**Background**

We build floor-care machines for a large appliance manufacturer, which sells them under its own name and reopens our prices every year. It wants an entry model for flats with hard floors and low rugs: a round, suction-only robot vacuum cleaner with two side brushes. Its customers want to start it, forget it and empty it once a day.

**Goals**

- Run for 2 hours on a 14.8 V battery, at a working draw of about 19 W.
- Reach a peak suction of 1.8 kPa at the fan.
- Hold 0.4 L of dust, up to 0.2 kg, and empty without tools.
- Drive at 0.25 m/s or more and cross door sills of up to 15 mm.
- Notice a touch from ahead and on both front flanks, and stop at stairs. Owners of very dark carpets, which floor sensors can mistake for an edge, need a way to clean them too.
- Let the owner change brushes by hand, and the battery with a screwdriver.

**Constraints**

- 100,000 a year.
- Ex-works price of 65 euros in the first year, and 3 % less in each of the next three.
- Pass under furniture that stands 95 mm above the floor, and between chair legs 400 mm apart, brushes included.
- Weigh no more than 2.2 kg, since people carry it between floors.
- Park on the manufacturer's existing dock: two sprung contacts that point upward, 106.6 mm apart, with 19 V at up to 0.8 A. Seen in the driving direction, the left one is minus.
- Work indoors at 5 to 35 °C, among hair, grit and carpet fluff.
- Meet IEC 60335-1 and 60335-2-2: fingers must not reach the fan, and plastics near the battery and the fan must resist fire.

# The design

**What the sill and the two hours ask for**

At 1.98 kg the robot weighs 19.4 N. The hardest moment for the drive is a 15 mm sill. A wheel of 34 mm radius touches its edge 28 mm ahead of the axle, so even if the two wheels carried everything, each would need 9.7 N × 28 mm = 0.27 N m, or 0.30 with 0.2 kg of dust. I set the drives at 0.12 N m rated and 0.3 N m peak.

Two hours at 19 W take 38 Wh. Four 18650 cells of 2.6 Ah would give 14.8 × 2.6 = 38.5 Wh and leave nothing for ageing. More cells would cost too much and find no room, so the four are dearer ones of 3.4 Ah, which give 14.8 × 3.4 = 50 Wh.

**Stacking the air path under a low sofa**

The fan, the dust bin and the battery compete for the middle of the body. Behind the bin, the fan's scroll would need about 70 mm of length, and the battery bay there has 39.5. So the fan lies under the bin. The fan cover hangs 8 mm above the floor, the bin starts at 35, the lid's crown is at 83 and the beacon turret ends at 88.

The wheels could stand on the centre line, and the robot would then turn within its own circle. But the nozzle is 274 mm wide and reaches back to 8 mm ahead of centre, where such wheels would stand. I put the axle 48 mm behind centre and one caster in front. The price is that the nose swings on a radius of 165 + 48 = 213 mm when the robot turns on the spot.

**Bringing dirt to a small mouth**

A mouth as wide as the nozzle would share the air of a 16 W fan over almost four times the area. The mouth is therefore 73 × 11.4 mm, and two brushes with a sweep of 80 mm throw dirt toward it. They turn inward at 140 rpm. Their tufts point 20° down, so that the bristles press on the floor.

The nozzle floats 3 mm on two posts. Air then rises through a duct with a dust sensor, passes a silicone flap in the bin and goes through a ring of about 250 cm² of pleats. It leaves by grilles under the fan and the battery. A barred guard with 3.7 mm gaps keeps fingers from the impeller, as the standard's test finger is 12 mm thick.

**Wheels that drop, and 61:1 in a hollow**

A fixed wheel would hang in the air when the underside rides on a sill. Each drive is therefore a swing arm with 20 mm of drop. An extension spring of about 6.7 N acts 35 mm from the pivot and the wheel 59 mm from it, which gives 6.7 × 35 / 59 = 4 N at the floor. Under the robot's weight the arm rests on its upper stop.

The 370-size motor gives 2 W at 4900 rpm, or 3.9 mN m. Two gear stages for 61:1 would need a last gear about 60 mm across, which is the whole hollow of the wheel. Three stages of 11:36, 11:42 and 11:54 fit. With about 0.73 efficiency they deliver 3.9 × 61 × 0.73 = 0.17 N m, above the rated 0.12. The speed is 80 rpm, or 0.28 m/s.

At peak torque the last tooth carries 0.3 / 0.0189 = 16 N. With a form factor of 0.35 that is 16 / (4.4 × 0.7 × 0.35) = 15 MPa. Acetal yields at about 65 MPa, and the pinion's nylon, when moist, at about 45. The outer bronze bush sees 9.7 × 24 / 12.6 = 18 N on 25 mm², or 0.7 MPa.

The brush motor's 0.6 W at 7400 rpm becomes about 0.030 N m after 53:1, against 0.025 rated.

**Touch, stairs and dark carpets**

Infrared sensors alone miss thin chair legs, so a half-ring bumper backs them up. It moves 4 mm against two springs and two microswitches. Its guide slots flare, so that a blow on a flank also swings it onto a switch.

Three floor sensors look for edges. Cheap ones judge how much light returns, and need a way to be turned off on dark carpets. A software setting would be easy to forget, and would hide from the user that a sensor is off. A small shutter under each sensor would be visible and cheap, but whoever shuts one gives up stair protection there, and the robot could then fall on someone. I therefore chose dearer sensors that time the light's return. They look down from 23 mm above the floor. With the caster on a 15 mm sill, the front one sees the floor at 23 + 15 × 170 / 124 = 44 mm. The controller stops the robot when the light returns from beyond 60 mm, or not at all.

**What the yearly price talks decide**

At 100,000 a year, injection moulding suits nearly every plastic piece. It asks for walls of mostly 1.5 to 2.5 mm, draft on the tall ones and few slides. The price then decides the gears. The wheel and brush drives share one motor pinion and one first gear, so five moulds make all sixteen gears. It also leaves the brush motors without encoders, as their current shows a jam.

The chassis and the bumper's top and rim are PC-ABS, for knocks. The battery bay is part of the chassis, which is therefore a V0 grade. The top shell is ABS V0, as the floor of its bin well lies just above the fan, and so are the covers beside the battery and fan. The other shells are ABS. Gearcases are glass-filled nylon, which holds pressed pins. The foam at the battery and fan is a flame-retardant grade, HF-1. Foam seals are die-cut, axles are turned, and the dock contacts are stamped from phosphor bronze and nickel-plated.

Motors, fan, battery, switches and floor sensors are bought. The motors, cells and switches are common sizes, so that they can have a second source.

**Leads, building and service**

The main board lies flat in front, and each socket takes only its own kind of plug. Six cores run to each wheel drive, with slack near the pivot. Loops let the battery, the top shell and the bumper's top be drawn off before they are unplugged. A 4 A fuse covers the 2.4 A of all drives at their limits.

Drives, brush gearboxes and the filter are built as modules. The chassis takes sensors, caster, wheel drives, brush drives, nozzle, duct and fan from above or below. Then come the bumper's lower rim, the main board, the top shell and the bumper's top. Battery, covers and brushes go on last, from below.

The owner opens the lid and lifts the bin by its handle. Brushes pull off by hand. Two screws free the battery cover.

**Check against the brief**

The floor sensors' trials on stairs, the sill trials, the bin's fire check and the costing hold up the release.

- **Height:** met, 88 mm under 95.
- **Chair legs:** met, 2 × (96 + 80) = 352 mm over the brush tips, under 400.
- **Mass:** met, 1.98 kg of 2.2.
- **Runtime:** met, 50 / 19 = 2.6 h with a new pack. That leaves 12 Wh for ageing, where 2.6 Ah cells would last 2.0 h only when new.
- **Suction:** 1.8 kPa is the fan's rating. What is left behind a loaded filter is to be tested.
- **Dust:** met. The bin encloses about 0.58 L, and the filter, inlet chimney and cover take 0.13, which leaves 0.45 L for the 0.4 asked. The latch bears the 0.2 kg: even 10 N bends its tongue at only 10 × 1.4 / 6 = 2.3 MPa, and ABS yields near 40. A rim 5 mm lower would take away 107 × 142 × 5 mm, or 0.076 L, and leave only 0.37.
- **Speed:** met, 0.28 m/s against 0.25.
- **15 mm sill:** to be tested, square on and at an angle. The peak torque just does, 0.27 of 0.3 N m, with an empty bin, but a full one takes all 0.30, so the motors' current limit must rise. Smooth tyres taken square on would need a grip of tan 56° = 1.5. Twelve cross grooves, 4 mm wide and 1.5 deep, therefore part the tread into lugs. They are cut in, as the wheel housings clear the tread by only 1.1 mm. With the sill's edge at the bottom of a groove, the lug above it reaches √(34² − 19²) − √(32.5² − 19²) = 1.8 mm over the sill's flat top and presses straight down on it, which needs no grip. The fan cover at 8 mm also rides on the sill before the wheels reach it, the wheel covers at 6 mm can rub, and with the caster on the sill the rear grille clears the floor by only 0.3 mm and may have to be shallower. If the lugs fail in trials, the buyer must say which lower sill will do.
- **Touch:** to be tested. At full speed the robot carries 0.08 J and the bumper springs take about 0.01 J, so the controller slows it to 0.1 m/s, or 0.01 J, once an obstacle sensor sees something. A thin chair leg that these sensors miss is still hit at full speed. The bumper's stops then take 0.07 J, and still lack rubber buffers.
- **Stairs and dark carpets:** to be tested on real stairs and very dark carpets, also with dust on the sensors. None has to be shut, and the 60 mm limit leaves 16 mm above what the front one sees over a sill.
- **Emptying, brushes and battery:** met. No tool for the first two, one screwdriver for the third.
- **Hair, grit and temperature:** to be tested. Felt washers guard the brush shafts and a lip the wheel gears, and the caster's roller pulls out for cleaning.
- **Dock:** spacing, 2 × 53.3 = 106.6 mm, and polarity met. Its 19 V exceeds the 16.8 V of a full pack; the charger must be set to draw at most 0.8 A. The contact faces are 5 mm wide, so the robot may park only about 2.5 mm off line; to be tested, and widened if it misses.
- **Safety standards:** to be tested. The chassis, the top shell, and the covers and foam at the battery and fan are flame-retardant grades, which cost more. The clear ABS bin, whose floor faces the fan's inlet, is still to be checked for fire, and needs a V0 grade if it fails.
- **Price:** not costed. Quotes must still show 65 euros, and 65 × 0.97³ = 59 in the fourth year. The shared gears, moulded pieces, common bought units and plain brush motors serve it; the dearer cells, floor sensors and flame-retardant plastics work against it.

design.py (build123d, millimetres) builds the pieces and their assembly, and ends with product, the parts list, where each made piece names the folder of its shop programs. Its other words: bodies: what moves as one, the first standing still; joins: how the copies of a body hold; joints: a tree, each at 0 in the pose drawn; stops: copies that meet at the end of a range; couples: gears, screws, belts and cables; followers: pushed along until they touch; rolls: how it runs on the floor; springs: their two ends; cables: drawn only; order: each copy with the way it comes from, and how far; show: about six seconds of the product at work; along: threaded on before the wire is fixed; bends: pressed aside as the other moves; limbs: a latch, tab or flap that bends as part of its piece; yearly: how many are made in a year; spec: the ratings, loads, sizes and flows of such a product; drives: what moves each axis; tools: tool points with their payload. Part 1 of 4:

FILE: design.py
"""Round suction-only robot vacuum cleaner with two side brushes. It drives toward -y; +x is its left side."""
import functools
import math

from build123d import *


# ---- Body. Bearings are degrees from straight ahead, positive toward the left.
BUMPER_R, BODY_R, HEIGHT = 165, 161, 88
WALL, THICK, THIN, DRAFT, GAP, LEAD_IN = 2, 2.5, 1.6, 0.6, 0.3, 0.3
FLOOR = 14  # underside of the chassis
INSIDE = FLOOR + WALL
FLOOR_R, BILGE_Z, SEAM = 148.5, 33, 46  # flat of the underside, top of its chamfer, joint of the shells
NOSE_FLAT_R, LIP_R, LIP_Z, RAMP = 131, 141.5, 19, 22  # the chassis under the bumper, and the slope that meets a sill
TOP, DECK, BROW_R, LEDGE_R = 81.5, 76, 140, 149
DOME_Y, DOME_FLAT_R, DOME_R, SHELL_BLEND = -25, 125, 135, 2
NOTCH_IN, NOTCH_OUT = (139.2, -14.6), (160.9, -5.6)  # end wall behind the bumper
SHELL_SCREWS = [(0, -134), (89.5, -100), (-89.5, -100), (137, 15), (-137, 15), (90, 115), (-90, 115)]
VENT_FROM, VENT_TO, VENT_SLOTS, VENT_Z, VENT_TOP = 94, 111, 5, 36, 60
SKID_X, SKID_Y, SKID_H = 27, (-131, -119.5), 1.5
LOCATING_RIBS = (125, 160, -125, -160)
SCREEN_R, SCREEN_STEP, SCREEN_Z = (135.5, 137.5), 4.5, (44, 57)  # the walls behind the bumper, and the gap that its leads pass
FLOOR_RIBS = [((63.5, -24), (63.5, 110)), ((47, 74), (82, 74)), ((53, 50), (82, 50)), ((50, -8), (82.5, -8)), ((35, -111), (35, -50)), ((0, -50), (63, -50)),
              ((20, -95), (43, -95)), ((113, 87), (113, 104))]
CLIPS, CLIP_Z = [(63.5, 60), (63.5, -24)], (47, 62)  # cable forks

# ---- Screws for plastics: pilot, clearance hole and boss
BIG, SMALL = 2.9, 2.2
PILOT, CLEAR, BOSS = {BIG: 2.3, SMALL: 1.7}, {BIG: 3.2, SMALL: 2.5}, {BIG: 5.8, SMALL: 4.6}
HEAD_ROOM, COVER_SEAT, PILOT_L = 6.6, 18.5, 6

# ---- Lid, trim and control panel
LID_HALF, LID_REAR, LID_FRONT, LID_CORNER, LID_SIDE_R, LID_REAR_R = 97.3, 105, -70.3, 24, 360, 510
LID_EDGE, LID_CROWN, LID_CROWN_R, LID_SKIRT, LID_FACET = 80, 83, 5000, 77.5, (17, 11)
LID_TIP, LID_WALL = 86.6, 2.4
HINGE_Y, HINGE_Z, LID_OPEN, HINGE_X, HINGE_PIN_L, FORK_X, LID_RIB_X = -63, 77, 100, 80, 16, (93.2, 98), 51
TIP_POCKET_X, TROUGH_Z = (66, 92.5), 67.8  # room for the lid's front edge
LID_LINES = [[(62, -42), (5, -2), (6, 47), (30, 61), (32, 88)], [(66, -39), (9.5, 0), (10.5, 44), (35, 58), (37, 88)], [(71, -35), (15, 0), (15.5, 41), (38, 54)],
             [(75, -31), (20, 2), (20.5, 40)], [(78, -26), (26, 5), (26, 43)], [(79, -21), (32, 7), (32, 47)], [(79, -15), (38, 9), (38, 50)],
             [(12, 55), (12, 84)], [(18, 58), (18, 86)], [(24, 62), (24, 88)]]
LID_LINE = (0.9, 0.25)  # width and depth of the engraved lines
TRIM_W, TRIM_DROP = 4, 1.5
WING = [(94, -50), (97.5, -68), (102, -74.5), (116, -89)]
LOOP = [(31, 104), (23, 121, 6)]
FINGER_POCKET, FINGER_FLOOR = (20, 100.5, 117.5), 70
TRIM_SCREWS, TRIM_SEAT = [(101.5, -87), (-101.5, -87), (31, 102), (-31, 102)], 71
MAGNETS, MAGNET_Z = [(70, 84), (-70, 84)], DECK - 3.3
PANEL_REAR, PANEL_NOSE, PANEL_CHEEK, PINHOLE = -71.9, -129, 15.5, (-33.5, -110.5)
TOUCH_Y, TOUCH_SIZE, TOUCH_T, TOUCH_HOLES, TOUCH_PLUG = -102.5, (116, 33), 1, [(52, -11), (-52, -11)], (8, 4)
LAMPS, KEYS = [(x, 8.5) for x in (-46, -35, -24, -13, 15, 31, 48)], [(-22, -7.5), (0, -7.5), (22, -7.5)]
DIGITS = [(-3.8, 8.5), (3.8, 8.5)]  # the two-digit display
TOUCH_Z, KEY_PAD_D, PANEL_FOAM, PANEL_SCREWS = 74.5, 11, 5, [(66, -104), (-66, -104), (0, -80.5), (0, -123.7)]

# ---- Bumper
BUMPER_IN_R, BUMPER_EDGE, BUMPER_TOP, BUMPER_NOSE, BUMPER_CHEEK = 147, 77, 82, -135.3, 14.3
BUMPER_END = [(145, -22.5), (164, -16.5)]
BUMPER_SEAM, BUMPER_TRAVEL, END_POST = 47.5, 4, 3.4
BUMPER_FLOAT, YAW_ROOM, HOLD_DOWNS = 1.8, 4.5, (19, 77.8, -19, -77.8)  # its travel sideways, the room at its ends, and its props under the ledge
SHOULDERS = [(43.5, 53.5), (75.6, 95)]
BAND_R, BAND_Z, BAND_LAP = (161.2, 163.8), (34, 73), 1.6
RIM_R, RIM_Z, RIM_FLAT_R, RIM_CHAMFER_Z = 143.2, LIP_Z + GAP, 152, 30
RIM_SCREW_R, RIM_SCREW_AT = 155.5, (25, 40, 73.5, -25, -40, -73.5)
BUMPER_LIFT = 0.6  # its play under the guides' screw heads and under the ledge
GUIDES, GUIDE_D, GUIDE_TOP = [(72, -107), (-72, -107)], 6, RIM_Z + WALL + BUMPER_LIFT
BUFFER_X, BUFFER_Y, BUFFER_Z, BUFFER_D, BUFFER_WIRE, BUFFER_L = 31, -138, 27, 5, 0.35, 17  # return springs
BUMP_SWITCH, STRIKER_X, SWITCH_T, SWITCH_PITCH, TAG_PITCH, LEVER_HINGE, LEVER_SWING = (47, -123.5, 26), 40, 5.8, 6.5, 5.08, (-5.2, 4), 13.9
EYES, EYE_R, EYE_Z = (12.5, 33, 62, -12.5, -33, -62), 154.5, 30  # obstacle sensors
TURRET_Y, TURRET_D, TURRET_Z, LENS_D, BEACON_Z, TURRET_CAP_T = -149.3, 27, 83.6, 19.4, 64, 1
BEACON_PEG = (12, -4.5)  # it keeps the receiver under the light pipe

# ---- Underside
FAN_Y, FAN_COVER_R, FAN_COVER_Y, FAN_COVER_TAIL, FAN_COVER_Z = 45, 54.5, (-3.6, 96.3), 40, 8
FAN_COVER_SCREWS, FAN_HOOK_X = [(35.3, 91), (-35.3, 91)], 14
TONGUE_HALF, TONGUE_Y, EXHAUST_PITCH = 16.6, (66, 94), 3
HATCH = [(72.4, 98.7), (72.4, 106), (84.5, 114), (84.5, 170)]
TAIL_R, TAIL_RISE, TAIL_HALF, HEEL = (155, 159), 17, 25, (92, 111.6, 111)  # the blister behind the grille, and the pads behind the wheel covers
HATCH_WELLS, WELL_D, WELL_Z = [(50.2, 121), (-50.2, 121)], 15.5, 26
GRILLE, GRILLE_ROWS, GRILLE_PITCH = [(28, 110, 6), (56, 149)], [(10, 114, 127), (14, 131.5, 143)], 5
BAY_HALF, BAY_Y, BAY_TOP, PACK_Z, PACK_FOAM = 35.7, (101.5, 141), 59.5, 20, 3.5
EXHAUST_HALF, EXHAUST_Y = 27, (93.4, 99.4)  # the duct from the fan bay to the rear grille
MAIN_SWITCH, SWITCH_EAR_X = (0, 151, 39.7), 9
MAIN_SWITCH_SCREWS = [(x, MAIN_SWITCH[1]) for x in (SWITCH_EAR_X, -SWITCH_EAR_X)]
CONTACT_X, CONTACT_DENT, CONTACT_Y, CONTACT_W, CONTACT_T, CONTACT_Z = 53.3, (-117, -84), (-111, -87), 5, 0.3, (15.5, 23.5)
CONTACT_ENDS, CONTACT_BEND, CONTACT_SCREW_Y, SOLDER_Y, SOLDER_D = (-119, -72.5), 0.9, (-116, -80), -74.5, 1.4
CLIFFS = [(126.5, 0.5, 0), (-126.5, 0.5, 180), (-5.3, -121.7, 0)]
CLIFF_SLOT, CLIFF_PLUG, CLIFF_BOARD_Z = (-3, 15.5, 4.3), 3.5, 24  # the light passes the slot up to the housing's plug
SENSOR_X, SENSOR_W, SENSOR_HOLE, SENSOR_PLUG, BOARD_T = (-5, 24), 13, 19.5, 9.5, 1.6  # the small sensor boards
EMITTER_AT, RECEIVER_AT, SEPTUM, SHADE_H, SHADE_PEGS, SHADE_PEG = 2.3, -2.9, 1.8, 4.9, [(2.4, 0), (-2.4, 0)], 1.4  # their optics
SOCKETS = {"battery": (41, 26), "main switch": (28, 26.5), "dock": (18, 26.5), "dust": (-26, 26.5), "fan": (-40, 27), "front cliff": (-29, -26.5), "panel": (-15, -26.5), "beacon": (28, -26.5),
           **{f"{name} {kind}": (side * x, y) for side, name in ((1, "left"), (-1, "right"))
              for kind, x, y in [("wheel", 55, 20), ("brush", 55, 7.5), ("switches", 55, -2), ("cliff", 55, -13.5), ("eyes", 46, -26.5)]}}  # on the main board
PLUG_H, SMALL_PLUG_H = 7, 2.9
MAIN_Y, MAIN_Z, MAIN_SIZE, MAIN_HOLES = -94.5, 42, (120, 63), [(35, -17.5), (-35, -17.5), (35, 15.5), (-35, 15.5)]

# ---- Caster
CASTER_Y, SOCKET_R, SOCKET_TOP, TOWER_TOP = -86, 22, 25.5, 36
SWIVEL_R, SWIVEL_Z, FORK_TOP, TRAIL, ROLLER_R, ROLLER_W, STEM_D = 20.6, (4, 22.5), 21, 10, 10, 17, 4
SWIVEL_TOE, ROLLER_PIN_L = (8.5, 23), 26  # the place and width of the cone's small end
STEM_GROOVE = TOWER_TOP + 0.25 - FORK_TOP

# ---- Nozzle and air path
NOZZLE_HALF, NOZZLE_Y, NOZZLE_TOP, NOZZLE_FLOAT, NOZZLE_LIP, WING_Z, WING_X = 137, (-82, -41, -8), 11, 3, 2.8, 7, 72
MOUTH_Y, MOUTH, NECK_TOP, NOZZLE_RIBS = -21.5, (73, 11.4), 24, 10
STRIP_Y, STRIP_L, STRIP_WINDOWS, STRIP_PITCH, SCALLOP_X = -12.6, 268, 8, 33.5, 113
NOZZLE_POSTS, POST_TOP, COLLAR_Z = [(58, -32), (-58, -32)], 22, 10.5
RISER, RISER_EAR_X, RISER_SEAT, DUCT_TOP, GASKET_T, DUST_X, DUST_Z = (81, 19.4), 55, 24, 32, 4.5, 47, 28.6
BLOWER_EARS, BLOWER_Z, GROMMET_Z, INLET_D = [(36.5, 19), (-36.5, 19), (0, 86)], 15, (20, 26), 30
EYE_D, GUARD_T, GUARD_BAR, GUARD_PITCH = 26, 1.5, 1.3, 5  # the blower's inlet and its guard
TUB_HALF, TUB_Y, TUB_Z = 56.2, (-58.5, 95.5), 35
BIN_HALF, BIN_Y, BIN_Z, BIN_WALL, BIN_CORNER, CHIMNEY_TOP = 54.8, (-55, 90), (TUB_Z, 73.5), 1.5, 9, 55
BIN_KEY_Y, BIN_KEY_TOP, LATCH_HALF, LATCH_ROOT, LATCH_BAY, LATCH_BARB, LATCH_SWING = 72, 56, 8, 55, (13, 5.5), 1.3, 4
FILTER_R, FILTER_H, PLEATS, SPIGOT_D, SEAL_BORE, SEAL_W, SEAL_T = (18.8, 30), 26, 54, 33.2, 31.8, 2.7, 3
MESH_R, MESH_T = 30.15, 0.3
BIN_GATE, DIMPLE_D, GATE_ROOM = (0, 4), 7, 0.6  # room for the stub of a gate
BIN_COVER_Z, BIN_GASKET_T, BAIL_Y, BAIL_HALF, BAIL_REACH, BAIL_W, BAIL_T, BAIL_PIN, BAIL_LUG = 74.9, 2, 18, 44, 44, 11, 3.4, 1.5, 3.6
BAIL_Z, BAIL_PIN_X, FILTER_Z = BIN_COVER_Z + BIN_WALL + BAIL_T / 2 + 0.02, BAIL_HALF - 6, TUB_Z + BIN_WALL + SEAL_T
KNUCKLE_X, KNUCKLE_R, DISH, SKIRT_H = (32, 42), 2.1, (16, -21, 4, 5), 7  # the cover's hinge, finger dish and skirt
COVER_HINGE, COVER_PIN_X = (BIN_Y[1] + KNUCKLE_R + GAP, BIN_COVER_Z + KNUCKLE_R), KNUCKLE_X[1] - 6
COVER_OPEN, BIN_LIFT = 274.5, 160  # the open cover hangs against the foot of the bin's rear wall
BAIL_EYE, BAIL_SEAT = BAIL_PIN + 0.15, BAIL_PIN - 0.02
FLAP_PEGS, FLAP_T, FLAP_ROOT, FLAP_OPEN, BIN_MAGNET = [(20, -10.5), (-20, -10.5)], 0.5, -14.2, 45, (-21, -50)

# ---- Gears: teeth and modules
PINION, FIRST, SECOND, FINAL, FINE, COARSE, SHIFT, BACKLASH = 11, 36, 42, 54, 0.6, 0.7, 0.35, 0.1
FIRST_W, PINION_W, PIN_D, PIN_SEAT, GEAR_BORE, SHAFT_FLAT = 3.5, 4.8, 2, 1.98, 2.15, 0.7
MOTOR_D, MOTOR_SCREWS, MOTOR_THREAD, MOTOR_TAPPED, WHEEL_MOTOR_L, BRUSH_MOTOR_L = 24.4, 17, 3, 3.8, 30.8, 18
CASE_R = 13.8  # round the motor and the first gear
FIRST_DISH, SECOND_DISH, GEAR_GATE_R = 1.8, 2.2, 4.2  # the depths of the webs, and the place of their gates
PIN_ROOM = 0.6  # under the wheel drive's gear pins, which are pressed to height: ISO 2338 lets them be 0.5 longer


def step(start, length, angle):
    return (start[0] + length * math.cos(math.radians(angle)), start[1] + length * math.sin(math.radians(angle)))


def centres(teeth, module):
    return module * (PINION + teeth) / 2


# ---- Wheel drive. Its places are taken from the axle: rearward, up, and outward from the gearcase's joint face.
AXLE_Y, WHEEL_R, CASE_X, AXLE_D, AXLE_FLAT = 48, 34, 110, 5, 1.8
WHEEL_W, INNER_R, INNER_W, TREAD = (2.4, 20.6), 19, (-23.6, -7.4), 2.4
LUG_GAP = (4, 1.5)  # width and depth of the grooves between the tyre's lugs
WHEEL_TRAIN = (138, 190, 205)  # from the axle to each next shaft
W_SECOND = step((0, 0), centres(FINAL, COARSE), WHEEL_TRAIN[0])
W_FIRST = step(W_SECOND, centres(SECOND, FINE), WHEEL_TRAIN[1])
W_MOTOR = step(W_FIRST, centres(FIRST, FINE), WHEEL_TRAIN[2])
PIVOT, PIVOT_D, PIVOT_L, CRADLE_R, DROP = (-59, -10), 4, 40, 2.1, 19
CASE_DEEP, CASE_SHALLOW, HUB_R, HUB_END, SECOND_R, W_FIRST_AT, W_SECOND_AT = -13, -6.8, 6.3, -14, 15.4, -8.6, -4.7
CASE_SCREWS = [(-41, 25), (-60.3, 8), (-3, 23.5)]  # the first one's boss is also the spring's post
CLIP_AT, CLIP_T, CLIP_GROOVE, AXLE_END, FLAT_AT = (-21.1, 17.1), 0.6, 3.2, 1.5, (-15.2, 2.8)
GROOVE_W, AXLE_CHAMFER, BUSH_D, BUSH_L, BUSH_BORE, BUSH_FLANGE, BUSH_KEY = 0.7, 0.4, 8.1, 5, 5.06, (10.6, 1), (4.7, 2)
AXLE_ENDS, AXLE_GROOVES = (CLIP_AT[0] - GROOVE_W - AXLE_END, CLIP_AT[1] + GROOVE_W + AXLE_END), (CLIP_AT[0] - GROOVE_W, CLIP_AT[1])
SPRING_X, SPRING_D, SPRING_WIRE, HOOK_POST, ANCHOR_Y = 90, 5, 0.5, 3, 77
SPRING_FROM = (AXLE_Y + CASE_SCREWS[0][0] + HOOK_POST / 2 + 0.05, WHEEL_R + CASE_SCREWS[0][1])
SPRING_L = ANCHOR_Y - SPRING_FROM[0]
CRADLES, CRADLE_SPAN, CAP_SCREW, CAP_HALF, CAP_NOSE = (90.8, 117.8), 9.2, -7.5, 5.8, 3.2  # x of each twin cradle and its cap
DROP_SWITCH = (71, 25.4, 32)
HOOD_X, HOOD_NOSE, HOOD_FRONT, HOOD_REAR, HOOD_Z, HOOD_SCREWS = (83, 105, 133.5), 10.5, 22, 87, 36, [(78.5, 40), (137.5, 40), (95, 90.5)]
WHEEL_COVER, WHEEL_COVER_SCREW, WHEEL_WINDOW_Y = (79.5, 109.3, 18, 103), (93.9, 14.4), (23, 69.5)
PIVOT_Y, PIVOT_Z = AXLE_Y + PIVOT[0], WHEEL_R + PIVOT[1]
DROPPED_Z = PIVOT_Z - PIVOT[0] * math.sin(math.radians(-DROP)) - PIVOT[1] * math.cos(math.radians(DROP))

# ---- Side brush drive. Its places are taken from the brush's axis: inward and rearward.
BRUSH_X, BRUSH_Y, SWEEP_R, TUFTS, BRUSH_HUB_R, BRUSH_HUB_Z, TUFT_Z, TUFT_D, TUFT_ROOT = 96, -64, 80, 6, 12.5, (4, 12), 7.5, 3, 7.3
TUFT_DROOP = 20
BRUSH_TRAIN = (25, 105, 180)
B_SECOND = step((0, 0), centres(FINAL, FINE), BRUSH_TRAIN[0])
B_FIRST = step(B_SECOND, centres(FIRST, FINE), BRUSH_TRAIN[1])
B_MOTOR = step(B_FIRST, centres(FIRST, FINE), BRUSH_TRAIN[2])
BOX_Z, BOX_SCREWS, BRUSH_GEAR_Z, B_SECOND_Z, B_FIRST_Z = (16.6, 32.4), [(-3, -22.5), (33, -1), (-16.5, 28.5)], 18.6, 27, 31
BRUSH_SQUARE, JOURNAL_D, CAP_ARM, CAP_CATCH = 5, 8, (4.3, 5.2), (5.35, 8.1)
PRONG_T, PRONG_BARB, PRONG_W, HUB_FLOOR = 1, 0.45, 3.6, 6.5  # the snap on the brush's shaft

SIDES = (1, -1)


# ---- Sketches
def polar(r, bearing):
    return step((0, 0), r, bearing - 90)


def both(half):
    """A left half of an outline, followed by its mirror image."""
    return [*half, *((-x, *rest) for x, *rest in reversed(half))]


def rect(x0, x1, y0, y1, r=0):
    with BuildSketch() as sketch, Locations(((x0 + x1) / 2, (y0 + y1) / 2)):
        RectangleRounded(abs(x1 - x0), abs(y1 - y0), r) if r else Rectangle(abs(x1 - x0), abs(y1 - y0))
    return sketch.face()


def disc(at, d):
    with BuildSketch() as sketch, Locations(tuple(at)):
        Circle(d / 2)
    return sketch.face()


def slot(a, b, width):
    with BuildSketch() as sketch, Locations(((a[0] + b[0]) / 2, (a[1] + b[1]) / 2)):
        SlotCenterToCenter(math.dist(a, b), width, rotation=math.degrees(math.atan2(b[1] - a[1], b[0] - a[0])))
    return sketch.face()


def duct(size, grow=0):
    """An oval section of the air path."""
    reach = (size[0] - size[1]) / 2
    return slot((-reach, MOUTH_Y), (reach, MOUTH_Y), size[1] + 2 * grow)


def outline(corners):
    """A polygon; a third number rounds that corner."""
    with BuildSketch() as sketch:
        Polygon(*[corner[:2] for corner in corners], align=None)
        for x, y, r in (corner for corner in corners if len(corner) == 3):
            fillet(sketch.vertices().sort_by_distance((x, y, 0))[0], r)
    return sketch.face()


def arcs(*runs):
    """A closed outline. A run of one point is a line to it; one of two is an arc through the first to the second."""
    with BuildSketch() as sketch:
        with BuildLine():
            for before, run in zip([runs[-1], *runs], runs):
                (Line if len(run) == 1 else ThreePointArc)(before[-1], *run)
        make_face()
    return sketch.face()


def sector(r0, r1, a0, a1):
    middle = (a0 + a1) / 2
    return arcs([polar(r1, a0)], [polar(r1, middle), polar(r1, a1)], [polar(r0, a1)], [polar(r0, middle), polar(r0, a0)])


def belt(*circles):
    """The outline round circles (centre, radius), which are listed anticlockwise."""
    normals = [math.degrees(math.atan2(b[1] - a[1], b[0] - a[0]) - math.acos((ra - rb) / math.dist(a, b))) for (a, ra), (b, rb) in zip(circles, [*circles[1:], circles[0]])]
    runs = []
    for (at, r), into, out in zip(circles, [normals[-1], *normals], normals):
        runs += [[step(at, r, into)], [step(at, r, into + (out - into) % 360 / 2), step(at, r, out)]]
    return arcs(*runs)


def merged(first, *others, less=(), within=None):
    """Outlines joined, with others taken away and the rest trimmed."""
    with BuildSketch() as sketch:
        add([first, *others])
        for face in less:
            add(face, mode=Mode.SUBTRACT)
        if within:
            add(within, mode=Mode.INTERSECT)
    return sketch.faces().sort_by(SortBy.AREA)[-1]


def toothed(teeth, module):
    """An involute spur gear, 20 degrees, with a tooth on +x. Pinions are shifted out and wheels in."""
    shift, pressure = SHIFT if teeth == PINION else -SHIFT, math.radians(20)
    pitch = module * teeth / 2
    base, tip, root = pitch * math.cos(pressure), pitch + module * (1 + shift), pitch - module * (1.25 - shift)
    at_pitch = (module * (math.pi / 2 + 2 * shift * math.tan(pressure)) - BACKLASH / 2) / (2 * pitch)

    def flank(r, tooth, side):
        roll = math.acos(min(1, base / r))
        return step((0, 0), r, 360 * tooth / teeth + side * math.degrees(at_pitch + math.tan(pressure) - pressure - math.tan(roll) + roll))

    foot = max(base, root)
    middle, runs = foot + 0.45 * (tip - foot), []
    for k in range(teeth):
        runs += [[flank(root, k, -1)], *[[flank(foot, k, -1)]] * (foot > root), [flank(middle, k, -1), flank(tip, k, -1)],
                 [flank(tip, k, 1)], [flank(middle, k, 1), flank(foot, k, 1)], *[[flank(root, k, 1)]] * (foot > root)]
    return arcs(*runs)


# ---- Features, for use inside BuildPart
def pad(faces, z0, z1, draft=None, mode=Mode.ADD):
    """Extrudes outlines from z0 to z1. Walls over 3 high lean in by the draft."""
    angle, root = DRAFT * (abs(z1 - z0) > 3.01) if draft is None else draft, Plane((0, 0, z0), z_dir=(0, 0, z1 - z0))
    faces = [Pos(0, 0, z0) * face for face in (faces if isinstance(faces, list) else [faces])]
    if not angle:
        return extrude(faces, abs(z1 - z0), dir=root.z_dir, mode=mode)
    prisms = [Solid.extrude(face, (0, 0, z1 - z0)) for face in faces]
    return add([prism.draft(prism.faces() - prism.faces().filter_by(Plane.XY), root, angle) for prism in prisms], mode=mode)


def pocket(faces, z0, z1, draft=None):
    return pad(faces, z0, z1, draft, Mode.SUBTRACT)


def across(section, x0, x1, mode=Mode.ADD):
    """Extrudes a section (y, z) along x."""
    return extrude(Plane.YZ.offset(x0) * section, x1 - x0, dir=(1, 0, 0), mode=mode)


def turned(section, at=(0, 0), mode=Mode.ADD):
    """Revolves a section (radius, z) about an upright axis."""
    face = outline(section) if isinstance(section, list) else section
    return revolve(Pos(*at) * (Plane.XZ * face), Axis((*at, 0), (0, 0, 1)), mode=mode)


def posts(places, d, root, tip, draft=None, mode=Mode.ADD):
    """Round posts that are d across at their tip."""
    high = abs(tip - root)
    flare = high * math.tan(math.radians(DRAFT * (high > 3.01) if draft is None else draft))
    planes = [Plane((*at[:2], root), z_dir=(0, 0, tip - root)) for at in places]
    add([Solid.make_cone(d / 2 + flare, d / 2, high, plane) if flare else Solid.make_cylinder(d / 2, high, plane) for plane in planes], mode=mode)


def holes(places, d, mouth, end, draft=0):
    posts(places, d, mouth, end, draft, Mode.SUBTRACT)


def lead_in(places, d, mouth, end):
    """Chamfers the mouths of holes."""
    holes(places, d - 2 * LEAD_IN, mouth, mouth + math.copysign(2 * LEAD_IN, end - mouth), 45)


def bores(places, d, mouth, end, draft=0):
    """Holes that something is put into."""
    holes(places, d, mouth, end, draft)
    lead_in(places, d, mouth, end)


def pilots(places, size, mouth, end):
    """Cored holes for thread-forming screws. Deep ones go on with draft."""
    way, depth = math.copysign(1, end - mouth), abs(end - mouth)
    if depth > PILOT_L + 1:
        pocket([disc(at, PILOT[size]) for at in places], mouth + way * PILOT_L, end, DRAFT)
        depth = PILOT_L
    bores(places, PILOT[size], mouth, mouth + way * depth)


def bosses(places, size, root, tip, floor=None):
    posts(places, BOSS[size], root, tip)
    pilots(places, size, tip, root if floor is None else floor)


def screw_cups(places, size):
    """Sunk seats for the screws of an underside cover."""
    posts(places, 9, FLOOR, COVER_SEAT)
    holes(places, 6.2, FLOOR, COVER_SEAT - 1.8)
    holes(places, CLEAR[size], FLOOR, COVER_SEAT)


def mirrored(part):
    with BuildPart() as other:
        add(part)
        mirror(about=Plane.YZ, mode=Mode.REPLACE)
    return other.part


def left_and_right(faces):
    return [*faces, *(face.mirror(Plane.YZ) for face in faces)]


def pairs(places):
    return [(side * x, *rest) for x, *rest in places for side in SIDES]


def cliff_frame(k):
    return Pos(*CLIFFS[k][:2]) * Rot(0, 0, CLIFFS[k][2])


# ---- Outer forms, which the shells and covers are cut from
@functools.cache
def dome(drop=0):
    """The crowned top, lowered by drop."""
    centre, r = (DOME_FLAT_R, TOP - DOME_R), DOME_R - drop
    with BuildPart() as form:
        turned(arcs([(0, TOP - drop)], [step(centre, r, 90)], [step(centre, r, 75), step(centre, r, 58)], [(step(centre, r, 58)[0], 40)], [(0, 40)]), (0, DOME_Y))
    return form.part


@functools.cache
def bilge(inset=0):
    """The chamfered underside, set in by inset."""
    with BuildPart() as form:
        turned([(0, FLOOR + inset), (FLOOR_R - 0.55 * inset, FLOOR + inset), (BODY_R - 0.4 - inset, BILGE_Z + 0.3 * inset), (BODY_R - inset, SEAM), (0, SEAM)])
    return form.part


def behind(inner, outer, inset=0):
    """All that lies behind a pair of slanting end walls."""
    slope = (outer[1] - inner[1]) / (outer[0] - inner[0])
    return outline(both([*((x, inner[1] + slope * (x - inner[0]) + inset * math.hypot(1, slope)) for x in (129, 175)), (175, 175)]))


def shell_plan(inset=0):
    return merged(merged(disc((0, 0), 2 * (BODY_R - inset)), within=behind(NOTCH_IN, NOTCH_OUT, inset)), disc((0, 0), 2 * (BROW_R - inset)))


def lid_field(grow=0, grow_rear=None):
    """The lid's barrel-sided outline, run on toward the front."""
    half, rear = LID_HALF + grow, LID_REAR + (grow if grow_rear is None else grow_rear)
    side = lambda y: (half - y * y / (2 * LID_SIDE_R), y)
    corner = side(rear - (half - 13) ** 2 / (2 * LID_REAR_R))
    tip, widest, corner, corner_r, widest_r, tip_r = both([side(-100), side(0), corner])
    with BuildSketch() as sketch:
        add(arcs([tip], [widest, corner], [(0, rear), corner_r], [widest_r, tip_r]))
        fillet(sketch.vertices().group_by(Axis.Y)[-1], LID_CORNER + max(grow, -4))
    return sketch.face()


def panel_field(rear):
    """The control panel's side of the joint with the lid and the trim."""
    corner = -LID_FRONT + 0.2 * (rear - LID_FRONT)
    return outline(both([(corner, rear), (corner + 90, rear - 90)]))


def lid_bay(grow=0):
    """The recess in the top shell for lid, trim and panel."""
    wing = [(x + grow, y + grow * (k > 0) / 2) for k, (x, y) in enumerate(WING)]
    loop = [(x + grow, y + grow, *(r + grow for r in rest)) for x, y, *rest in LOOP]
    return merged(lid_field(TRIM_W + grow), outline(both([*wing, (wing[-1][0], -160)])), outline(both(loop)))


def fan_cover_plan(grow=0):
    return merged(merged(disc((0, FAN_Y), 2 * (FAN_COVER_R + grow)), within=rect(-70, 70, FAN_COVER_Y[0] - grow, FAN_COVER_Y[1] - 8)),
                  rect(-FAN_COVER_TAIL - grow, FAN_COVER_TAIL + grow, FAN_Y, FAN_COVER_Y[1] + grow))


def hatch_plan(grow=0):
    return outline(both([(x + grow, y - grow * (1, 0.5, 0.5, 0)[k]) for k, (x, y) in enumerate(HATCH)]))


def wheel_cover_plan(grow=0, outer=0):
    x0, x1, y0, y1 = WHEEL_COVER
    return merged(rect(x0 - grow, x1 + grow + outer, y0 - grow, y1 + grow), slot(WHEEL_COVER_SCREW, (WHEEL_COVER_SCREW[0], y0 + 8), 12 + 2 * grow))


@functools.cache
def hatch_skin(grow, inner, top):
    """The underside from its surface to a depth of inner, within the battery cover's outline."""
    with BuildPart() as form:
        pad(hatch_plan(grow), FLOOR, top)
        add(bilge(inner), mode=Mode.SUBTRACT)
    return form.part


# ---- Chassis
@functools.cache
def make_chassis():
    wheel_x, vent_pitch = (CASE_X - 0.5, CASE_X + WHEEL_W[1] + 1.3), (VENT_TO - VENT_FROM) / VENT_SLOTS
    x0, x1, y0, y1 = WHEEL_COVER
    brushes, contacts = pairs([(BRUSH_X, BRUSH_Y)]), pairs([(CONTACT_X, y) for y in CONTACT_SCREW_Y])
    bump_screws, box_screws = pairs([(BUMP_SWITCH[0] + side * SWITCH_PITCH / 2, BUMP_SWITCH[1]) for side in SIDES]), pairs([(BRUSH_X - u, BRUSH_Y + v) for u, v in BOX_SCREWS])
    heels = lambda inset: left_and_right([rect(HEEL[0] + inset, HEEL[1] - inset, HOOD_REAR + 6 + inset, HEEL[2] - inset, 5 - inset)])
    with BuildPart() as room:
        add(bilge(WALL))
        pad(heels(WALL - 0.7), BILGE_Z - 1, INSIDE)
        pad(behind(NOTCH_IN, NOTCH_OUT, WALL), SEAM, FLOOR, mode=Mode.INTERSECT)
        turned([(0, INSIDE), (NOSE_FLAT_R - 0.8, INSIDE), (NOSE_FLAT_R + 2.2, LIP_Z), (LIP_R + 0.5, LIP_Z), (LIP_R + 1, SEAM), (0, SEAM)])
        posts(brushes, 39, INSIDE, LIP_Z)
    with BuildPart() as hull:  # the middle of the wall, run on upward
        add(bilge(1))
        pad(heels(0.3), BILGE_Z - 1, FLOOR + 1)
        pad(behind(NOTCH_IN, NOTCH_OUT, 1), SEAM, FLOOR, mode=Mode.INTERSECT)
        turned([(0, FLOOR + 1), (NOSE_FLAT_R - 0.4, FLOOR + 1), (NOSE_FLAT_R + 2.6, LIP_Z - 1), (LIP_R - 1, LIP_Z - 1), (LIP_R - 1, SEAM), (0, SEAM)])
    with BuildPart() as uprights:  # what stands on or near the sloping sides
        pad(left_and_right([slot(a, b, 1.3) for a, b in FLOOR_RIBS]), FLOOR, INSIDE + 6.5)
        inner, outer, rear = HOOD_X[0] - 0.1, HOOD_X[2] - 0.6, HOOD_REAR - 1.4  # the wheel wells are open only where the gearcase passes
        pad(left_and_right([outline([(inner - WALL, HOOD_FRONT - 1.9), (CASE_X + CASE_DEEP - 1.4, HOOD_FRONT - 1.9), (CASE_X + CASE_DEEP - 1.4, HOOD_FRONT - 0.1), (inner, HOOD_FRONT - 0.1), (inner, rear), (outer, rear),
                                     (outer, HOOD_NOSE + 1.8), (CASE_X + 2.3, HOOD_NOSE + 1.8), (CASE_X + 2.3, HOOD_NOSE - 0.2), (outer + WALL, HOOD_NOSE - 0.2), (outer + WALL, rear + WALL), (inner - WALL, rear + WALL, 3)])]), FLOOR, HOOD_Z - 0.3)
        pad(left_and_right([wheel_cover_plan(WALL)]), INSIDE, INSIDE + WALL)
        pad([Rot(0, 0, bearing) * rect(-1, 1, -BODY_R, -BODY_R + 6) for bearing in LOCATING_RIBS], FLOOR, SEAM - 1)
        pad([Rot(0, 0, VENT_FROM + k * vent_pitch) * rect(-0.75, 0.75, -BODY_R + 4.5, -BODY_R + 9) for k in (1, VENT_SLOTS - 1)], FLOOR + 8, SEAM - 2)  # behind the side window
        stepped = [r - SCREEN_STEP for r in SCREEN_R]  # room for the bumper's end skids
        pad(left_and_right([merged(sector(*SCREEN_R, 42, 67), sector(stepped[0], SCREEN_R[1], 66.1, 67), sector(*stepped, 66.1, 82))]), FLOOR, SCREEN_Z[0])
        posts(SHELL_SCREWS, HEAD_ROOM + 2.8, FLOOR, SEAM)
        posts(GUIDES, 10, FLOOR, RIM_Z - 0.1)
        posts(bump_screws, BOSS[SMALL], FLOOR, BUMP_SWITCH[2])
        posts(box_screws, BOSS[BIG], FLOOR, BOX_Z[1] - THIN)
        add(hull.part, mode=Mode.INTERSECT)
    with BuildPart() as skids:
        pad([slot((side * SKID_X, SKID_Y[0] - 9), (side * SKID_X, SKID_Y[1]), 13.5) for side in SIDES], FLOOR + 3.5, FLOOR - SKID_H, 45)
        tip = step((SKID_Y[0], FLOOR + 1.6), -8, -RAMP)
        across(outline([tip, step(tip, 28, -RAMP), (tip[0], FLOOR - 9), (-160, FLOOR - 9), (-160, tip[1])]), -40, 40, Mode.SUBTRACT)
    with BuildPart() as chassis:
        # A dish behind, a flat plate with a lip under the bumper and skids for the dock
        add(bilge())
        pad(heels(-0.7), BILGE_Z - 1, FLOOR)
        pad(behind(NOTCH_IN, NOTCH_OUT), SEAM, FLOOR, mode=Mode.INTERSECT)
        toe = (NOSE_FLAT_R - 1.5, FLOOR)
        turned([(0, FLOOR), toe, step(toe, 4, RAMP), (NOSE_FLAT_R + 3.7, LIP_Z - WALL), (LIP_R, LIP_Z - WALL), (LIP_R, LIP_Z), (0, LIP_Z)])
        posts(brushes, 43, LIP_Z, FLOOR)
        add(skids.part)
        add(room.part, mode=Mode.SUBTRACT)
        add(uprights.part)

        # Battery bay behind a sunk seat for its cover
        add(hatch_skin(WALL, 2 * WALL, BILGE_Z + 1.5) & bilge(1))
        pad(rect(-BAY_HALF - WALL, BAY_HALF + WALL, BAY_Y[0] - WALL, BAY_Y[1] + WALL, 4), INSIDE, BAY_TOP + WALL)
        posts(HATCH_WELLS, WELL_D + 8, INSIDE, WELL_Z + WALL)
        posts(HATCH_WELLS, BOSS[BIG], WELL_Z, WELL_Z + 9)
        pad([rect(x - 0.8, x + 0.8, BAY_Y[1] + 1, y - 1.5) for x, y in MAIN_SWITCH_SCREWS], INSIDE + 1, MAIN_SWITCH[2] - 0.5)
        bosses(MAIN_SWITCH_SCREWS, SMALL, FLOOR + 7, MAIN_SWITCH[2], FLOOR + 12)
        pad([Rot(0, 0, bearing) * rect(-0.6, 0.6, -BODY_R + 2.3, -BODY_R + 5.5) for bearing in LOCATING_RIBS], SEAM - 1, SEAM + 2)
        add(hatch_skin(GAP, WALL + 0.1, BILGE_Z - 1), mode=Mode.SUBTRACT)
        pocket(rect(-BAY_HALF, BAY_HALF, *BAY_Y, 2), INSIDE, BAY_TOP)
        pocket(rect(BAY_HALF - 8, BAY_HALF - 0.6, BAY_Y[0] + 9, BAY_Y[1] - 9, 2), BAY_TOP, BAY_TOP + WALL)
        holes(HATCH_WELLS, WELL_D + 4.2, INSIDE, WELL_Z, DRAFT)
        pilots(HATCH_WELLS, BIG, WELL_Z, WELL_Z + 9)
        pocket(rect(-2.4, 2.4, BODY_R - 4, BODY_R + 2), SEAM, MAIN_SWITCH[2] + 1.7, 3)

        # Fan bay: its wall leads the exhaust to the cover's grille and, under the battery, to the rear one
        pad(fan_cover_plan(WALL), INSIDE, INSIDE + WALL)
        pad(fan_cover_plan(-1), INSIDE + WALL, TUB_Z - WALL - 0.2)
        pocket(fan_cover_plan(-3.1), TUB_Z, INSIDE)
        pad([rect(side * 33.3, side * 46, 14, 23.3, 2) for side in SIDES] + [rect(-4.5, 4.5, 81, 94, 2)], INSIDE, INSIDE + WALL)
        posts(BLOWER_EARS, 8.6, INSIDE, GROMMET_Z[0])
        posts(BLOWER_EARS, 5.3, GROMMET_Z[0], GROMMET_Z[1])
        pilots(BLOWER_EARS, BIG, GROMMET_Z[1], INSIDE + 1)
        posts(FAN_COVER_SCREWS, 12, INSIDE, COVER_SEAT + 1.5)
        posts(FAN_COVER_SCREWS, BOSS[BIG], COVER_SEAT, COVER_SEAT + 9)
        pocket(fan_cover_plan(GAP), FLOOR, INSIDE)
        pocket([rect(x - 4.5, x + 4.5, FAN_COVER_Y[0] - GAP, FAN_COVER_Y[0] + 7) for x in (FAN_HOOK_X, -FAN_HOOK_X)], INSIDE, INSIDE + 3.5, 3)
        pocket([rect(x - 4.7, x + 4.7, FAN_COVER_Y[0] - 4, FAN_COVER_Y[0]) for x in (FAN_HOOK_X, -FAN_HOOK_X)], INSIDE + WALL, INSIDE)
        pocket(rect(-56, -48, FAN_Y - 2.5, FAN_Y + 2.5), TUB_Z, TUB_Z - 11, 3)
        pocket(rect(-EXHAUST_HALF - 0.4, EXHAUST_HALF + 0.4, EXHAUST_Y[0] - 1.5, EXHAUST_Y[0] + 3), TUB_Z, INSIDE + WALL)
        pocket(rect(-EXHAUST_HALF + WALL, EXHAUST_HALF - WALL, EXHAUST_Y[1] - 0.6, BAY_Y[0] + 1), INSIDE, TUB_Z - 4.5)

        # Wheel openings, with sunk seats for their covers
        posts(pairs([WHEEL_COVER_SCREW]), 12, INSIDE, COVER_SEAT + 1.5)
        posts(pairs([WHEEL_COVER_SCREW]), BOSS[SMALL], COVER_SEAT, COVER_SEAT + 5)
        pocket(left_and_right([wheel_cover_plan(GAP)]), FLOOR, INSIDE)
        pocket(left_and_right([rect(x0 + 3.8, wheel_x[0] + 3, WHEEL_WINDOW_Y[0] - 1, WHEEL_WINDOW_Y[1] + 1), rect(89.5, 99.5, y1 - 7, y1 + GAP), rect(89.5, 99.5, y1, y1 + 4)]), INSIDE + WALL, INSIDE)
        pocket(left_and_right([rect(*wheel_x, AXLE_Y - WHEEL_R - 1.2, AXLE_Y + WHEEL_R + 2, 1)]), FLOOR, BILGE_Z)
        holes(FAN_COVER_SCREWS + pairs([WHEEL_COVER_SCREW]), 9.4, INSIDE, COVER_SEAT)
        pilots(FAN_COVER_SCREWS, BIG, COVER_SEAT, COVER_SEAT + 9)
        pilots(pairs([WHEEL_COVER_SCREW]), SMALL, COVER_SEAT, COVER_SEAT + 5)

        # Suspension: pivot cradles, spring anchors, drop switches and the seats of the wheel housings
        fence = PIVOT_Y + CAP_SCREW - CAP_NOSE - 0.02  # it keeps the cap square
        pad(left_and_right([rect(x + dx - 1.5, x + dx + 1.5, fence - 1, PIVOT_Y + 4.3) for x in CRADLES for dx in (-CRADLE_SPAN / 2, CRADLE_SPAN / 2)]
                           + [rect(x - CRADLE_SPAN / 2, x + CRADLE_SPAN / 2, fence - 1, PIVOT_Y + CAP_SCREW + 2) for x in CRADLES]), INSIDE, PIVOT_Z + CRADLE_R)
        pad(left_and_right([rect(x - CAP_HALF - 1, x + CAP_HALF + 1, fence - 1.8, fence) for x in CRADLES]), INSIDE, PIVOT_Z + CRADLE_R + 1.8)
        bosses(pairs([(x, PIVOT_Y + CAP_SCREW) for x in CRADLES]), BIG, INSIDE, PIVOT_Z + CRADLE_R)
        for side in SIDES:
            across(arcs([(-CRADLE_R - 0.1, 3)], [(-CRADLE_R, 0)], [(0, -CRADLE_R), (CRADLE_R, 0)], [(CRADLE_R + 0.1, 3)]).moved(Pos(PIVOT_Y, PIVOT_Z)),
                   *sorted((side * (CRADLES[0] - 7), side * (CRADLES[1] + 7))), Mode.SUBTRACT)
        hook_z = WHEEL_R + CASE_SCREWS[0][1]
        pad(left_and_right([rect(SPRING_X - 2, SPRING_X + 2, ANCHOR_Y - 5, ANCHOR_Y + 6, 1)]), INSIDE + WALL, hook_z - 3.5)
        posts(pairs([(SPRING_X, ANCHOR_Y + HOOK_POST / 2)]), HOOK_POST, hook_z - 3.5, hook_z + 5, 0)
        (side_x, side_y), (rear_x, rear_y) = HOOD_SCREWS[1:]
        pad(left_and_right([rect(HOOD_X[2] + 0.4, side_x, side_y - 2.6, side_y + 2.6), rect(rear_x - 2.6, rear_x + 2.6, HOOD_REAR - 0.4, rear_y)]), INSIDE, HOOD_Z - 0.6)
        bosses(pairs(HOOD_SCREWS), BIG, INSIDE, HOOD_Z, INSIDE + 1)
        bosses(pairs([(x + dx, y) for x, y, _ in [DROP_SWITCH] for dx in (-SWITCH_PITCH / 2, SWITCH_PITCH / 2)]), SMALL, INSIDE, DROP_SWITCH[2])
        pad(left_and_right([rect(x - 4, x + 4, y - 1.4, y + 1.4) for x, y in CLIPS]), INSIDE, CLIP_Z[1])
        pocket(left_and_right([rect(x - 2.1, x + 2.1, y - 2, y + 2) for x, y in CLIPS]), CLIP_Z[1], CLIP_Z[0])

        # Caster socket and the bore of its stem
        posts([(0, CASTER_Y)], 2 * (SOCKET_R + WALL), INSIDE, SOCKET_TOP + WALL)
        posts([(0, CASTER_Y)], 8.5, SOCKET_TOP, TOWER_TOP)
        holes([(0, CASTER_Y)], 2 * SOCKET_R, FLOOR, SOCKET_TOP, DRAFT)
        bores([(0, CASTER_Y)], STEM_D + 0.15, SOCKET_TOP, TOWER_TOP)

        # Guard rings round the side brushes, and the seats of their drives
        for at in brushes:
            turned([(16, FLOOR), (16.3, FLOOR - 2.8), (17.5, FLOOR - 2.8), (21, FLOOR)], at)
        holes(brushes, 12.6, FLOOR, INSIDE)
        pilots(box_screws, BIG, BOX_Z[1] - THIN, LIP_Z)

        # Nozzle guides and the riser's seat
        posts(NOZZLE_POSTS, 10, INSIDE, POST_TOP)
        posts(NOZZLE_POSTS, 9, FLOOR, COLLAR_Z)  # the guides reach into the nozzle's back, so that a sill lifts it without cocking it
        bores(NOZZLE_POSTS, 6.3, COLLAR_Z, POST_TOP, DRAFT)
        pocket(duct(MOUTH, THIN + 0.6), FLOOR, INSIDE)
        bosses(pairs([(RISER_EAR_X, MOUTH_Y)]), BIG, INSIDE, RISER_SEAT, FLOOR + 1)

        # Dents for the charging contacts, slots for the cliff sensors
        dent = lambda width: left_and_right([merged(slot((CONTACT_X, CONTACT_DENT[0] + 8.3), (CONTACT_X, CONTACT_DENT[1] + 9), width), within=rect(0, 99, -140, CONTACT_DENT[1] + (width - 16.6) / 2))])
        pad(dent(16.6 + 2 * WALL), INSIDE, INSIDE + 3)
        bosses(contacts, SMALL, INSIDE, CONTACT_Z[1], INSIDE + 2.4)
        pocket(dent(16.6), FLOOR, FLOOR + 3, 30)
        pocket(left_and_right([rect(CONTACT_X - CONTACT_W / 2 - GAP, CONTACT_X + CONTACT_W / 2 + GAP, CONTACT_Y[0] - 0.6, CONTACT_Y[1] + 0.6)]), FLOOR + 2.5, INSIDE + 3)
        pocket([cliff_frame(k) * rect(*CLIFF_SLOT[:2], -CLIFF_SLOT[2], CLIFF_SLOT[2], 1) for k in range(len(CLIFFS))], FLOOR, INSIDE)
        bosses([step(at, SENSOR_HOLE, at[2]) for at in CLIFFS], SMALL, INSIDE, CLIFF_BOARD_Z - 1.5, FLOOR + 1.2)

        # Bumper guides, spring channels and switch posts; main board posts
        posts(GUIDES, GUIDE_D, RIM_Z - 0.1, GUIDE_TOP)
        pilots(GUIDES, BIG, GUIDE_TOP, FLOOR + 1)
        seat_y = BUFFER_Y + BUFFER_L
        pad(left_and_right([rect(BUFFER_X - 4.4, BUFFER_X + 4.4, seat_y - 7, seat_y + 1.9)]), INSIDE, BUFFER_Z + 3.5)
        pocket(left_and_right([rect(BUFFER_X - 2.8, BUFFER_X + 2.8, seat_y - 9, seat_y + 0.04)]), BUFFER_Z + 3.5, BUFFER_Z - BUFFER_D / 2 - 0.2)
        pocket(left_and_right([rect(BUFFER_X - 2.6, BUFFER_X + 2.6, seat_y - 5.4, seat_y - 0.2)]), BUFFER_Z, INSIDE)
        pilots(bump_screws, SMALL, BUMP_SWITCH[2], LIP_Z - 0.8)
        bosses([(x, MAIN_Y + y) for x, y in MAIN_HOLES], BIG, INSIDE, MAIN_Z, INSIDE + 1)

        # Wells of the screws to the top shell, and the vent in the left flank
        holes(SHELL_SCREWS, HEAD_ROOM, FLOOR, SEAM - WALL, DRAFT)
        holes(SHELL_SCREWS, CLEAR[BIG], SEAM - WALL, SEAM)
        pocket([sector(BODY_R - 5.5, BODY_R + 2, VENT_FROM + k * vent_pitch + 0.3, VENT_FROM + (k + 1) * vent_pitch - 0.3) for k in range(VENT_SLOTS)], FLOOR + 6, VENT_Z - WALL)
        pocket(sector(BODY_R - 4, BODY_R + 2, VENT_FROM, VENT_TO), SEAM, VENT_Z, 3)
    return chassis.part


# ---- Top shell, lid, trim and panel
def tip_stop():
    """Where the lid's tips stand when it is fully open: rearward and down from the hinge."""
    reach, rise, angle = LID_TIP + HINGE_Y, LID_SKIRT - HINGE_Z, math.radians(LID_OPEN)
    return HINGE_Y - reach * math.cos(angle) - rise * math.sin(angle), HINGE_Z - reach - 1

@functools.cache
def make_top_shell():
    under = DECK - THICK
    stop_y, pocket_z = tip_stop()
    pockets = lambda grow: left_and_right([rect(TIP_POCKET_X[0] - grow, TIP_POCKET_X[1] + grow, -LID_TIP - 2 - grow, stop_y + 0.2 + grow, 1 + grow)])
    tub = lambda grow: rect(-TUB_HALF - grow, TUB_HALF + grow, TUB_Y[0] - grow, TUB_Y[1] + grow, BIN_CORNER + 1 + grow)
    touch_screws = [(x, TOUCH_Y + y) for x, y in TOUCH_HOLES]
    tray = lambda grow: rect(-TOUCH_SIZE[0] / 2 - grow, TOUCH_SIZE[0] / 2 + grow, TOUCH_Y - TOUCH_SIZE[1] / 2 - grow, TOUCH_Y + TOUCH_SIZE[1] / 2 + grow, 3 + grow)
    with BuildPart() as room:
        pad(shell_plan(WALL), SEAM, HEIGHT, 1)
        add(dome(THICK), mode=Mode.INTERSECT)
        pocket(lid_bay(WALL), HEIGHT, under)
        posts([(0, 0)], 2 * BROW_R + 1, SEAM, under, 1)
    with BuildPart() as pillars:
        posts(SHELL_SCREWS, BOSS[BIG], TOP, SEAM)
        pad(left_and_right([sector(BROW_R - 2.8, BROW_R - 0.8, *span) for span in ((13, 39), (54, 82))]), TOP, SCREEN_Z[1])  # behind the bumper
        add(dome(1), mode=Mode.INTERSECT)
    with BuildPart() as shell:
        pad(shell_plan(), SEAM, HEIGHT, 1)
        add(dome(), mode=Mode.INTERSECT)
        fillet([edge for edge in shell.edges() if edge.bounding_box().min.Z > SEAM + 1 and math.hypot(*tuple(edge @ 0.5)[:2]) > BODY_R - 1], SHELL_BLEND)
        add(room.part, mode=Mode.SUBTRACT)
        # The ledge that the bumper slides over
        reliefs = left_and_right([sector(BUMPER_IN_R + GAP, LEDGE_R + 1, a - 2, a + 3.5) for a in RIM_SCREW_AT if a > 0])
        pad(merged(sector(BROW_R - 1.5, LEDGE_R, -83, 83), less=[*reliefs, rect(-26, 26, -160, -141, 3)]), under, DECK)
        add(pillars.part)
        pilots(SHELL_SCREWS, BIG, SEAM, SEAM + 20)
        pocket(lid_bay(), HEIGHT, DECK)

        # Bin well, and room for the front of the open lid
        pad(tub(WALL), under, TUB_Z - WALL)
        pad(rect(-TIP_POCKET_X[0], TIP_POCKET_X[0], PANEL_REAR - 0.4 - WALL, stop_y + 0.2 + WALL), under, TROUGH_Z - WALL)
        pad(pockets(WALL), under, pocket_z - WALL)
        pad(tray(WALL), under, TOUCH_Z - WALL)
        posts(TRIM_SCREWS + PANEL_SCREWS, BOSS[SMALL] + 4, under, TRIM_SEAT - WALL)
        posts(MAGNETS, 9.2, under, MAGNET_Z - 1.5)
        posts(touch_screws, BOSS[SMALL], under, TOUCH_Z - 7)
        pocket(tub(0), DECK, TUB_Z)
        pad(left_and_right([rect(TUB_HALF - 5, TUB_HALF + 0.5, BIN_KEY_Y - 0.9, BIN_KEY_Y + 0.9)]), TUB_Z, BIN_KEY_TOP)  # the bin goes over these keys one way only
        pocket(rect(-TIP_POCKET_X[0] - 3, TIP_POCKET_X[0] + 3, PANEL_REAR - 0.4, stop_y - 0.2), DECK, TROUGH_Z)
        pocket(pockets(0), DECK, pocket_z)
        pocket([duct(RISER, 2.6), disc((0, FAN_Y), INLET_D + 18)], TUB_Z, TUB_Z - WALL)
        holes([BIN_GATE], DIMPLE_D, TUB_Z, TUB_Z - GATE_ROOM, 45)  # a dimple takes the stub of the bin's gate

        # Forks for the lid's pins; seats for trim, panel, magnets and touch board
        pad(left_and_right([rect(*FORK_X, HINGE_Y - 4, HINGE_Y + 4)]), DECK, HINGE_Z + 1)
        pocket(left_and_right([rect(FORK_X[0] - 1, HINGE_X + HINGE_PIN_L + 0.2, HINGE_Y - 1.1, HINGE_Y + 1.1)]), HINGE_Z + 1.1, DECK)
        half, y0, y1 = FINGER_POCKET
        pocket(rect(-half - 1.9, half + 1.9, y0 - 1.9, y1 + 1.9, 5), DECK, under)
        pocket(tray(GAP), DECK, TOUCH_Z)
        pocket(rect(-42, 42, TOUCH_Y - 3, TOUCH_Y + 14, 2), TOUCH_Z, TOUCH_Z - WALL)
        holes(TRIM_SCREWS + PANEL_SCREWS, BOSS[SMALL] + 0.5, DECK, TRIM_SEAT, DRAFT)
        holes(TRIM_SCREWS + PANEL_SCREWS, CLEAR[SMALL], TRIM_SEAT, TRIM_SEAT - WALL)
        bores(MAGNETS, 6.1, DECK, MAGNET_Z)
        pilots(touch_screws, SMALL, TOUCH_Z, TOUCH_Z - 7)
        pocket(sector(BODY_R - 4, BODY_R + 2, VENT_FROM, VENT_TO), SEAM, VENT_TOP, 3)
    return shell.part


def make_side_window():
    with BuildPart() as window:
        pad(merged(sector(BODY_R - 4.4, BODY_R - 2.4, VENT_FROM - 1, VENT_TO + 1), sector(BODY_R - 3, BODY_R - 0.8, VENT_FROM + 0.3, VENT_TO - 0.3)), VENT_Z, VENT_TOP - 0.1)
    return window.part


@functools.cache
def lid_form(drop=0):
    """The lid's crown with the facet round its edge, lowered by drop."""
    with BuildPart() as form:
        loft([Pos(0, 0, LID_EDGE - drop) * lid_field(), Pos(0, 0, LID_CROWN + 0.1 - drop) * lid_field(-LID_FACET[0], -LID_FACET[1])], ruled=True)
        pad(lid_field(), LID_EDGE - drop, LID_EDGE - drop - 3)
        add(crown(drop), mode=Mode.INTERSECT)
    return form.part


def crown(drop):
    centre = (0, LID_CROWN - drop - LID_CROWN_R)
    with BuildPart() as form:
        turned(arcs([(0, LID_CROWN - drop)], [step(centre, LID_CROWN_R, 89), step(centre, LID_CROWN_R, 88)], [(175, 60)], [(0, 60)]), (0, 10))
    return form.part


def engraved(points):
    """One of the lid's lines, with rounded bends."""
    with BuildSketch() as sketch:
        with BuildLine():
            FilletPolyline(*points, radius=7) if len(points) > 2 else Line(*points)
        trace(line_width=LID_LINE[0])
    return sketch.face()


@functools.cache
def lid_blank():
    front = lambda grow: panel_field(LID_FRONT + grow)
    with BuildPart() as room:
        add(lid_form(LID_WALL))
        pad(lid_field(-1.5), LID_SKIRT, LID_CROWN, 1, Mode.INTERSECT)
    with BuildPart() as lines:
        pad(left_and_right([engraved(points) for points in LID_LINES]), LID_CROWN + 1, LID_CROWN - 2)
        add(crown(LID_LINE[1]), mode=Mode.SUBTRACT)
    with BuildPart() as lid:
        add(lid_form())
        split(bisect_by=Plane.XY.offset(LID_SKIRT))
        add(room.part, mode=Mode.SUBTRACT)
        pocket(front(0), HEIGHT, LID_SKIRT - 0.1, 0.5)
        loft([Pos(0, 0, LID_CROWN - 1.8) * front(-0.2), Pos(0, 0, LID_CROWN + 0.2) * front(1.8)], mode=Mode.SUBTRACT)
        add(lines.part, mode=Mode.SUBTRACT)
        # Hinge lugs, magnet seats, and ribs that hold the bin down on its gaskets
        pad(left_and_right([rect(HINGE_X - 1, FORK_X[0] - 2.3, HINGE_Y - 2.6, HINGE_Y + 2.6)]), LID_EDGE - 0.05, HINGE_Z - 2.4)
        pad(left_and_right([slot((LID_RIB_X, BIN_Y[0] + 15), (LID_RIB_X, BIN_Y[1] - 12), 1.3)]), LID_EDGE + 1.4, BIN_COVER_Z + BIN_WALL + 0.2)
        posts(MAGNETS, 9, LID_EDGE + 0.8, DECK)
        bores(MAGNETS, 6.1, DECK, DECK + 3)
    return lid.part


def make_lid():
    with BuildPart() as lid:
        add(lid_blank())
        for side in SIDES:
            across(disc((HINGE_Y, HINGE_Z), PIN_SEAT), *sorted((side * HINGE_X, side * 100)), Mode.SUBTRACT)
    return lid.part


def make_trim():
    half, y0, y1 = FINGER_POCKET
    swing = outline(both([(92.9, HINGE_Y + 5), (92.9, HINGE_Y - 4.5), (88, HINGE_Y - 16)]))
    band = merged(lid_bay(-0.3), less=[lid_field(0.6), swing, panel_field(LID_FRONT - 0.5)], within=disc((0, 0), 2 * (BROW_R - 0.3)))
    with BuildPart() as trim:
        pad(band, DECK, TOP)
        add(dome(TRIM_DROP), mode=Mode.INTERSECT)
        pocket(left_and_right([outline([(90.5, -84.5), (94.5, -71), (108.5, -85.5), (98.5, -95.5)])]), DECK, TOP - TRIM_DROP - THIN)
        pad(left_and_right([sector(BROW_R - 1.2, LEDGE_R - 0.3, 45.2, 52.6)]), DECK, DECK + 1.2)
        # Finger loop with its pocket and bar
        pad(rect(-35, 35, y0 - 2, LID_REAR + 0.9, 2), DECK, DECK + 1.2)
        pad(rect(-half - THIN, half + THIN, y0 - THIN, y1 + THIN, 5), DECK, FINGER_FLOOR - THIN)
        pocket(rect(-half, half, y0, y1, 3.4), TOP, FINGER_FLOOR)
        across(arcs([(y1 - 4.5, FINGER_FLOOR - 0.5)], [(y1 - 3.6, FINGER_FLOOR + 2), (y1 + 0.3, FINGER_FLOOR + 3.4)], [(y1 + 0.3, FINGER_FLOOR - 0.5)]), -17, 17)
        # Screw bosses, and the bridges that keep the lid's pins in their forks
        bosses(TRIM_SCREWS[:2], SMALL, TOP - TRIM_DROP - 1, TRIM_SEAT, DECK + 1)
        bosses(TRIM_SCREWS[2:], SMALL, DECK + 0.5, TRIM_SEAT, DECK + 0.2)
        pocket(left_and_right([rect(90, FORK_X[1], HINGE_Y - 4.2, HINGE_Y + 4.2)]), DECK, HINGE_Z + 1.1)
    return trim.part


def panel_plan(inset=0):
    cheek = polar(BROW_R, PANEL_CHEEK)
    sag = PANEL_NOSE - cheek[1]
    nose_r = (cheek[0] ** 2 + sag ** 2) / (2 * sag)
    return merged(disc((0, 0), 2 * (BROW_R - inset)), less=[disc((0, PANEL_NOSE - nose_r), 2 * (nose_r + inset))], within=panel_field(PANEL_REAR - inset))


def make_panel():
    with BuildPart() as panel:
        pad(panel_plan(), DECK, TOP)
        chamfer(panel.edges().group_by(Axis.Z)[-1], 0.8)
        pocket(panel_plan(THIN), DECK, TOP - WALL)
        bosses(PANEL_SCREWS, SMALL, TOP - WALL, TRIM_SEAT, DECK + 1)  # they also locate it in the top shell
        # A shallow dish marks the start key
        posts([(KEYS[1][0], TOUCH_Y + KEYS[1][1])], 13, TOP, TOP - 0.3, 70, Mode.SUBTRACT)
        holes([PINHOLE], 1.8, TOP, TOP - WALL)
    return panel.part


def make_light_baffle():
    with BuildPart() as baffle:
        pad(baffle_plan(), 0, PANEL_FOAM, 0)
    return baffle.part


def baffle_plan():
    display = rect(DIGITS[0][0] - 3.8, DIGITS[1][0] + 3.8, DIGITS[0][1] - 6.8, 20)
    return merged(rect(-53, 53, -16.3, 15.5, 2), less=[display, *(disc(at, 7) for at in LAMPS), *(disc(at, KEY_PAD_D + 0.4) for at in KEYS), *(rect(x - 8, x + 8, y - 8, y + 4) for x, y in TOUCH_HOLES)])


def key_pad_plan():
    return merged(disc((0, 0), KEY_PAD_D), less=[disc((0, 0), 5)])
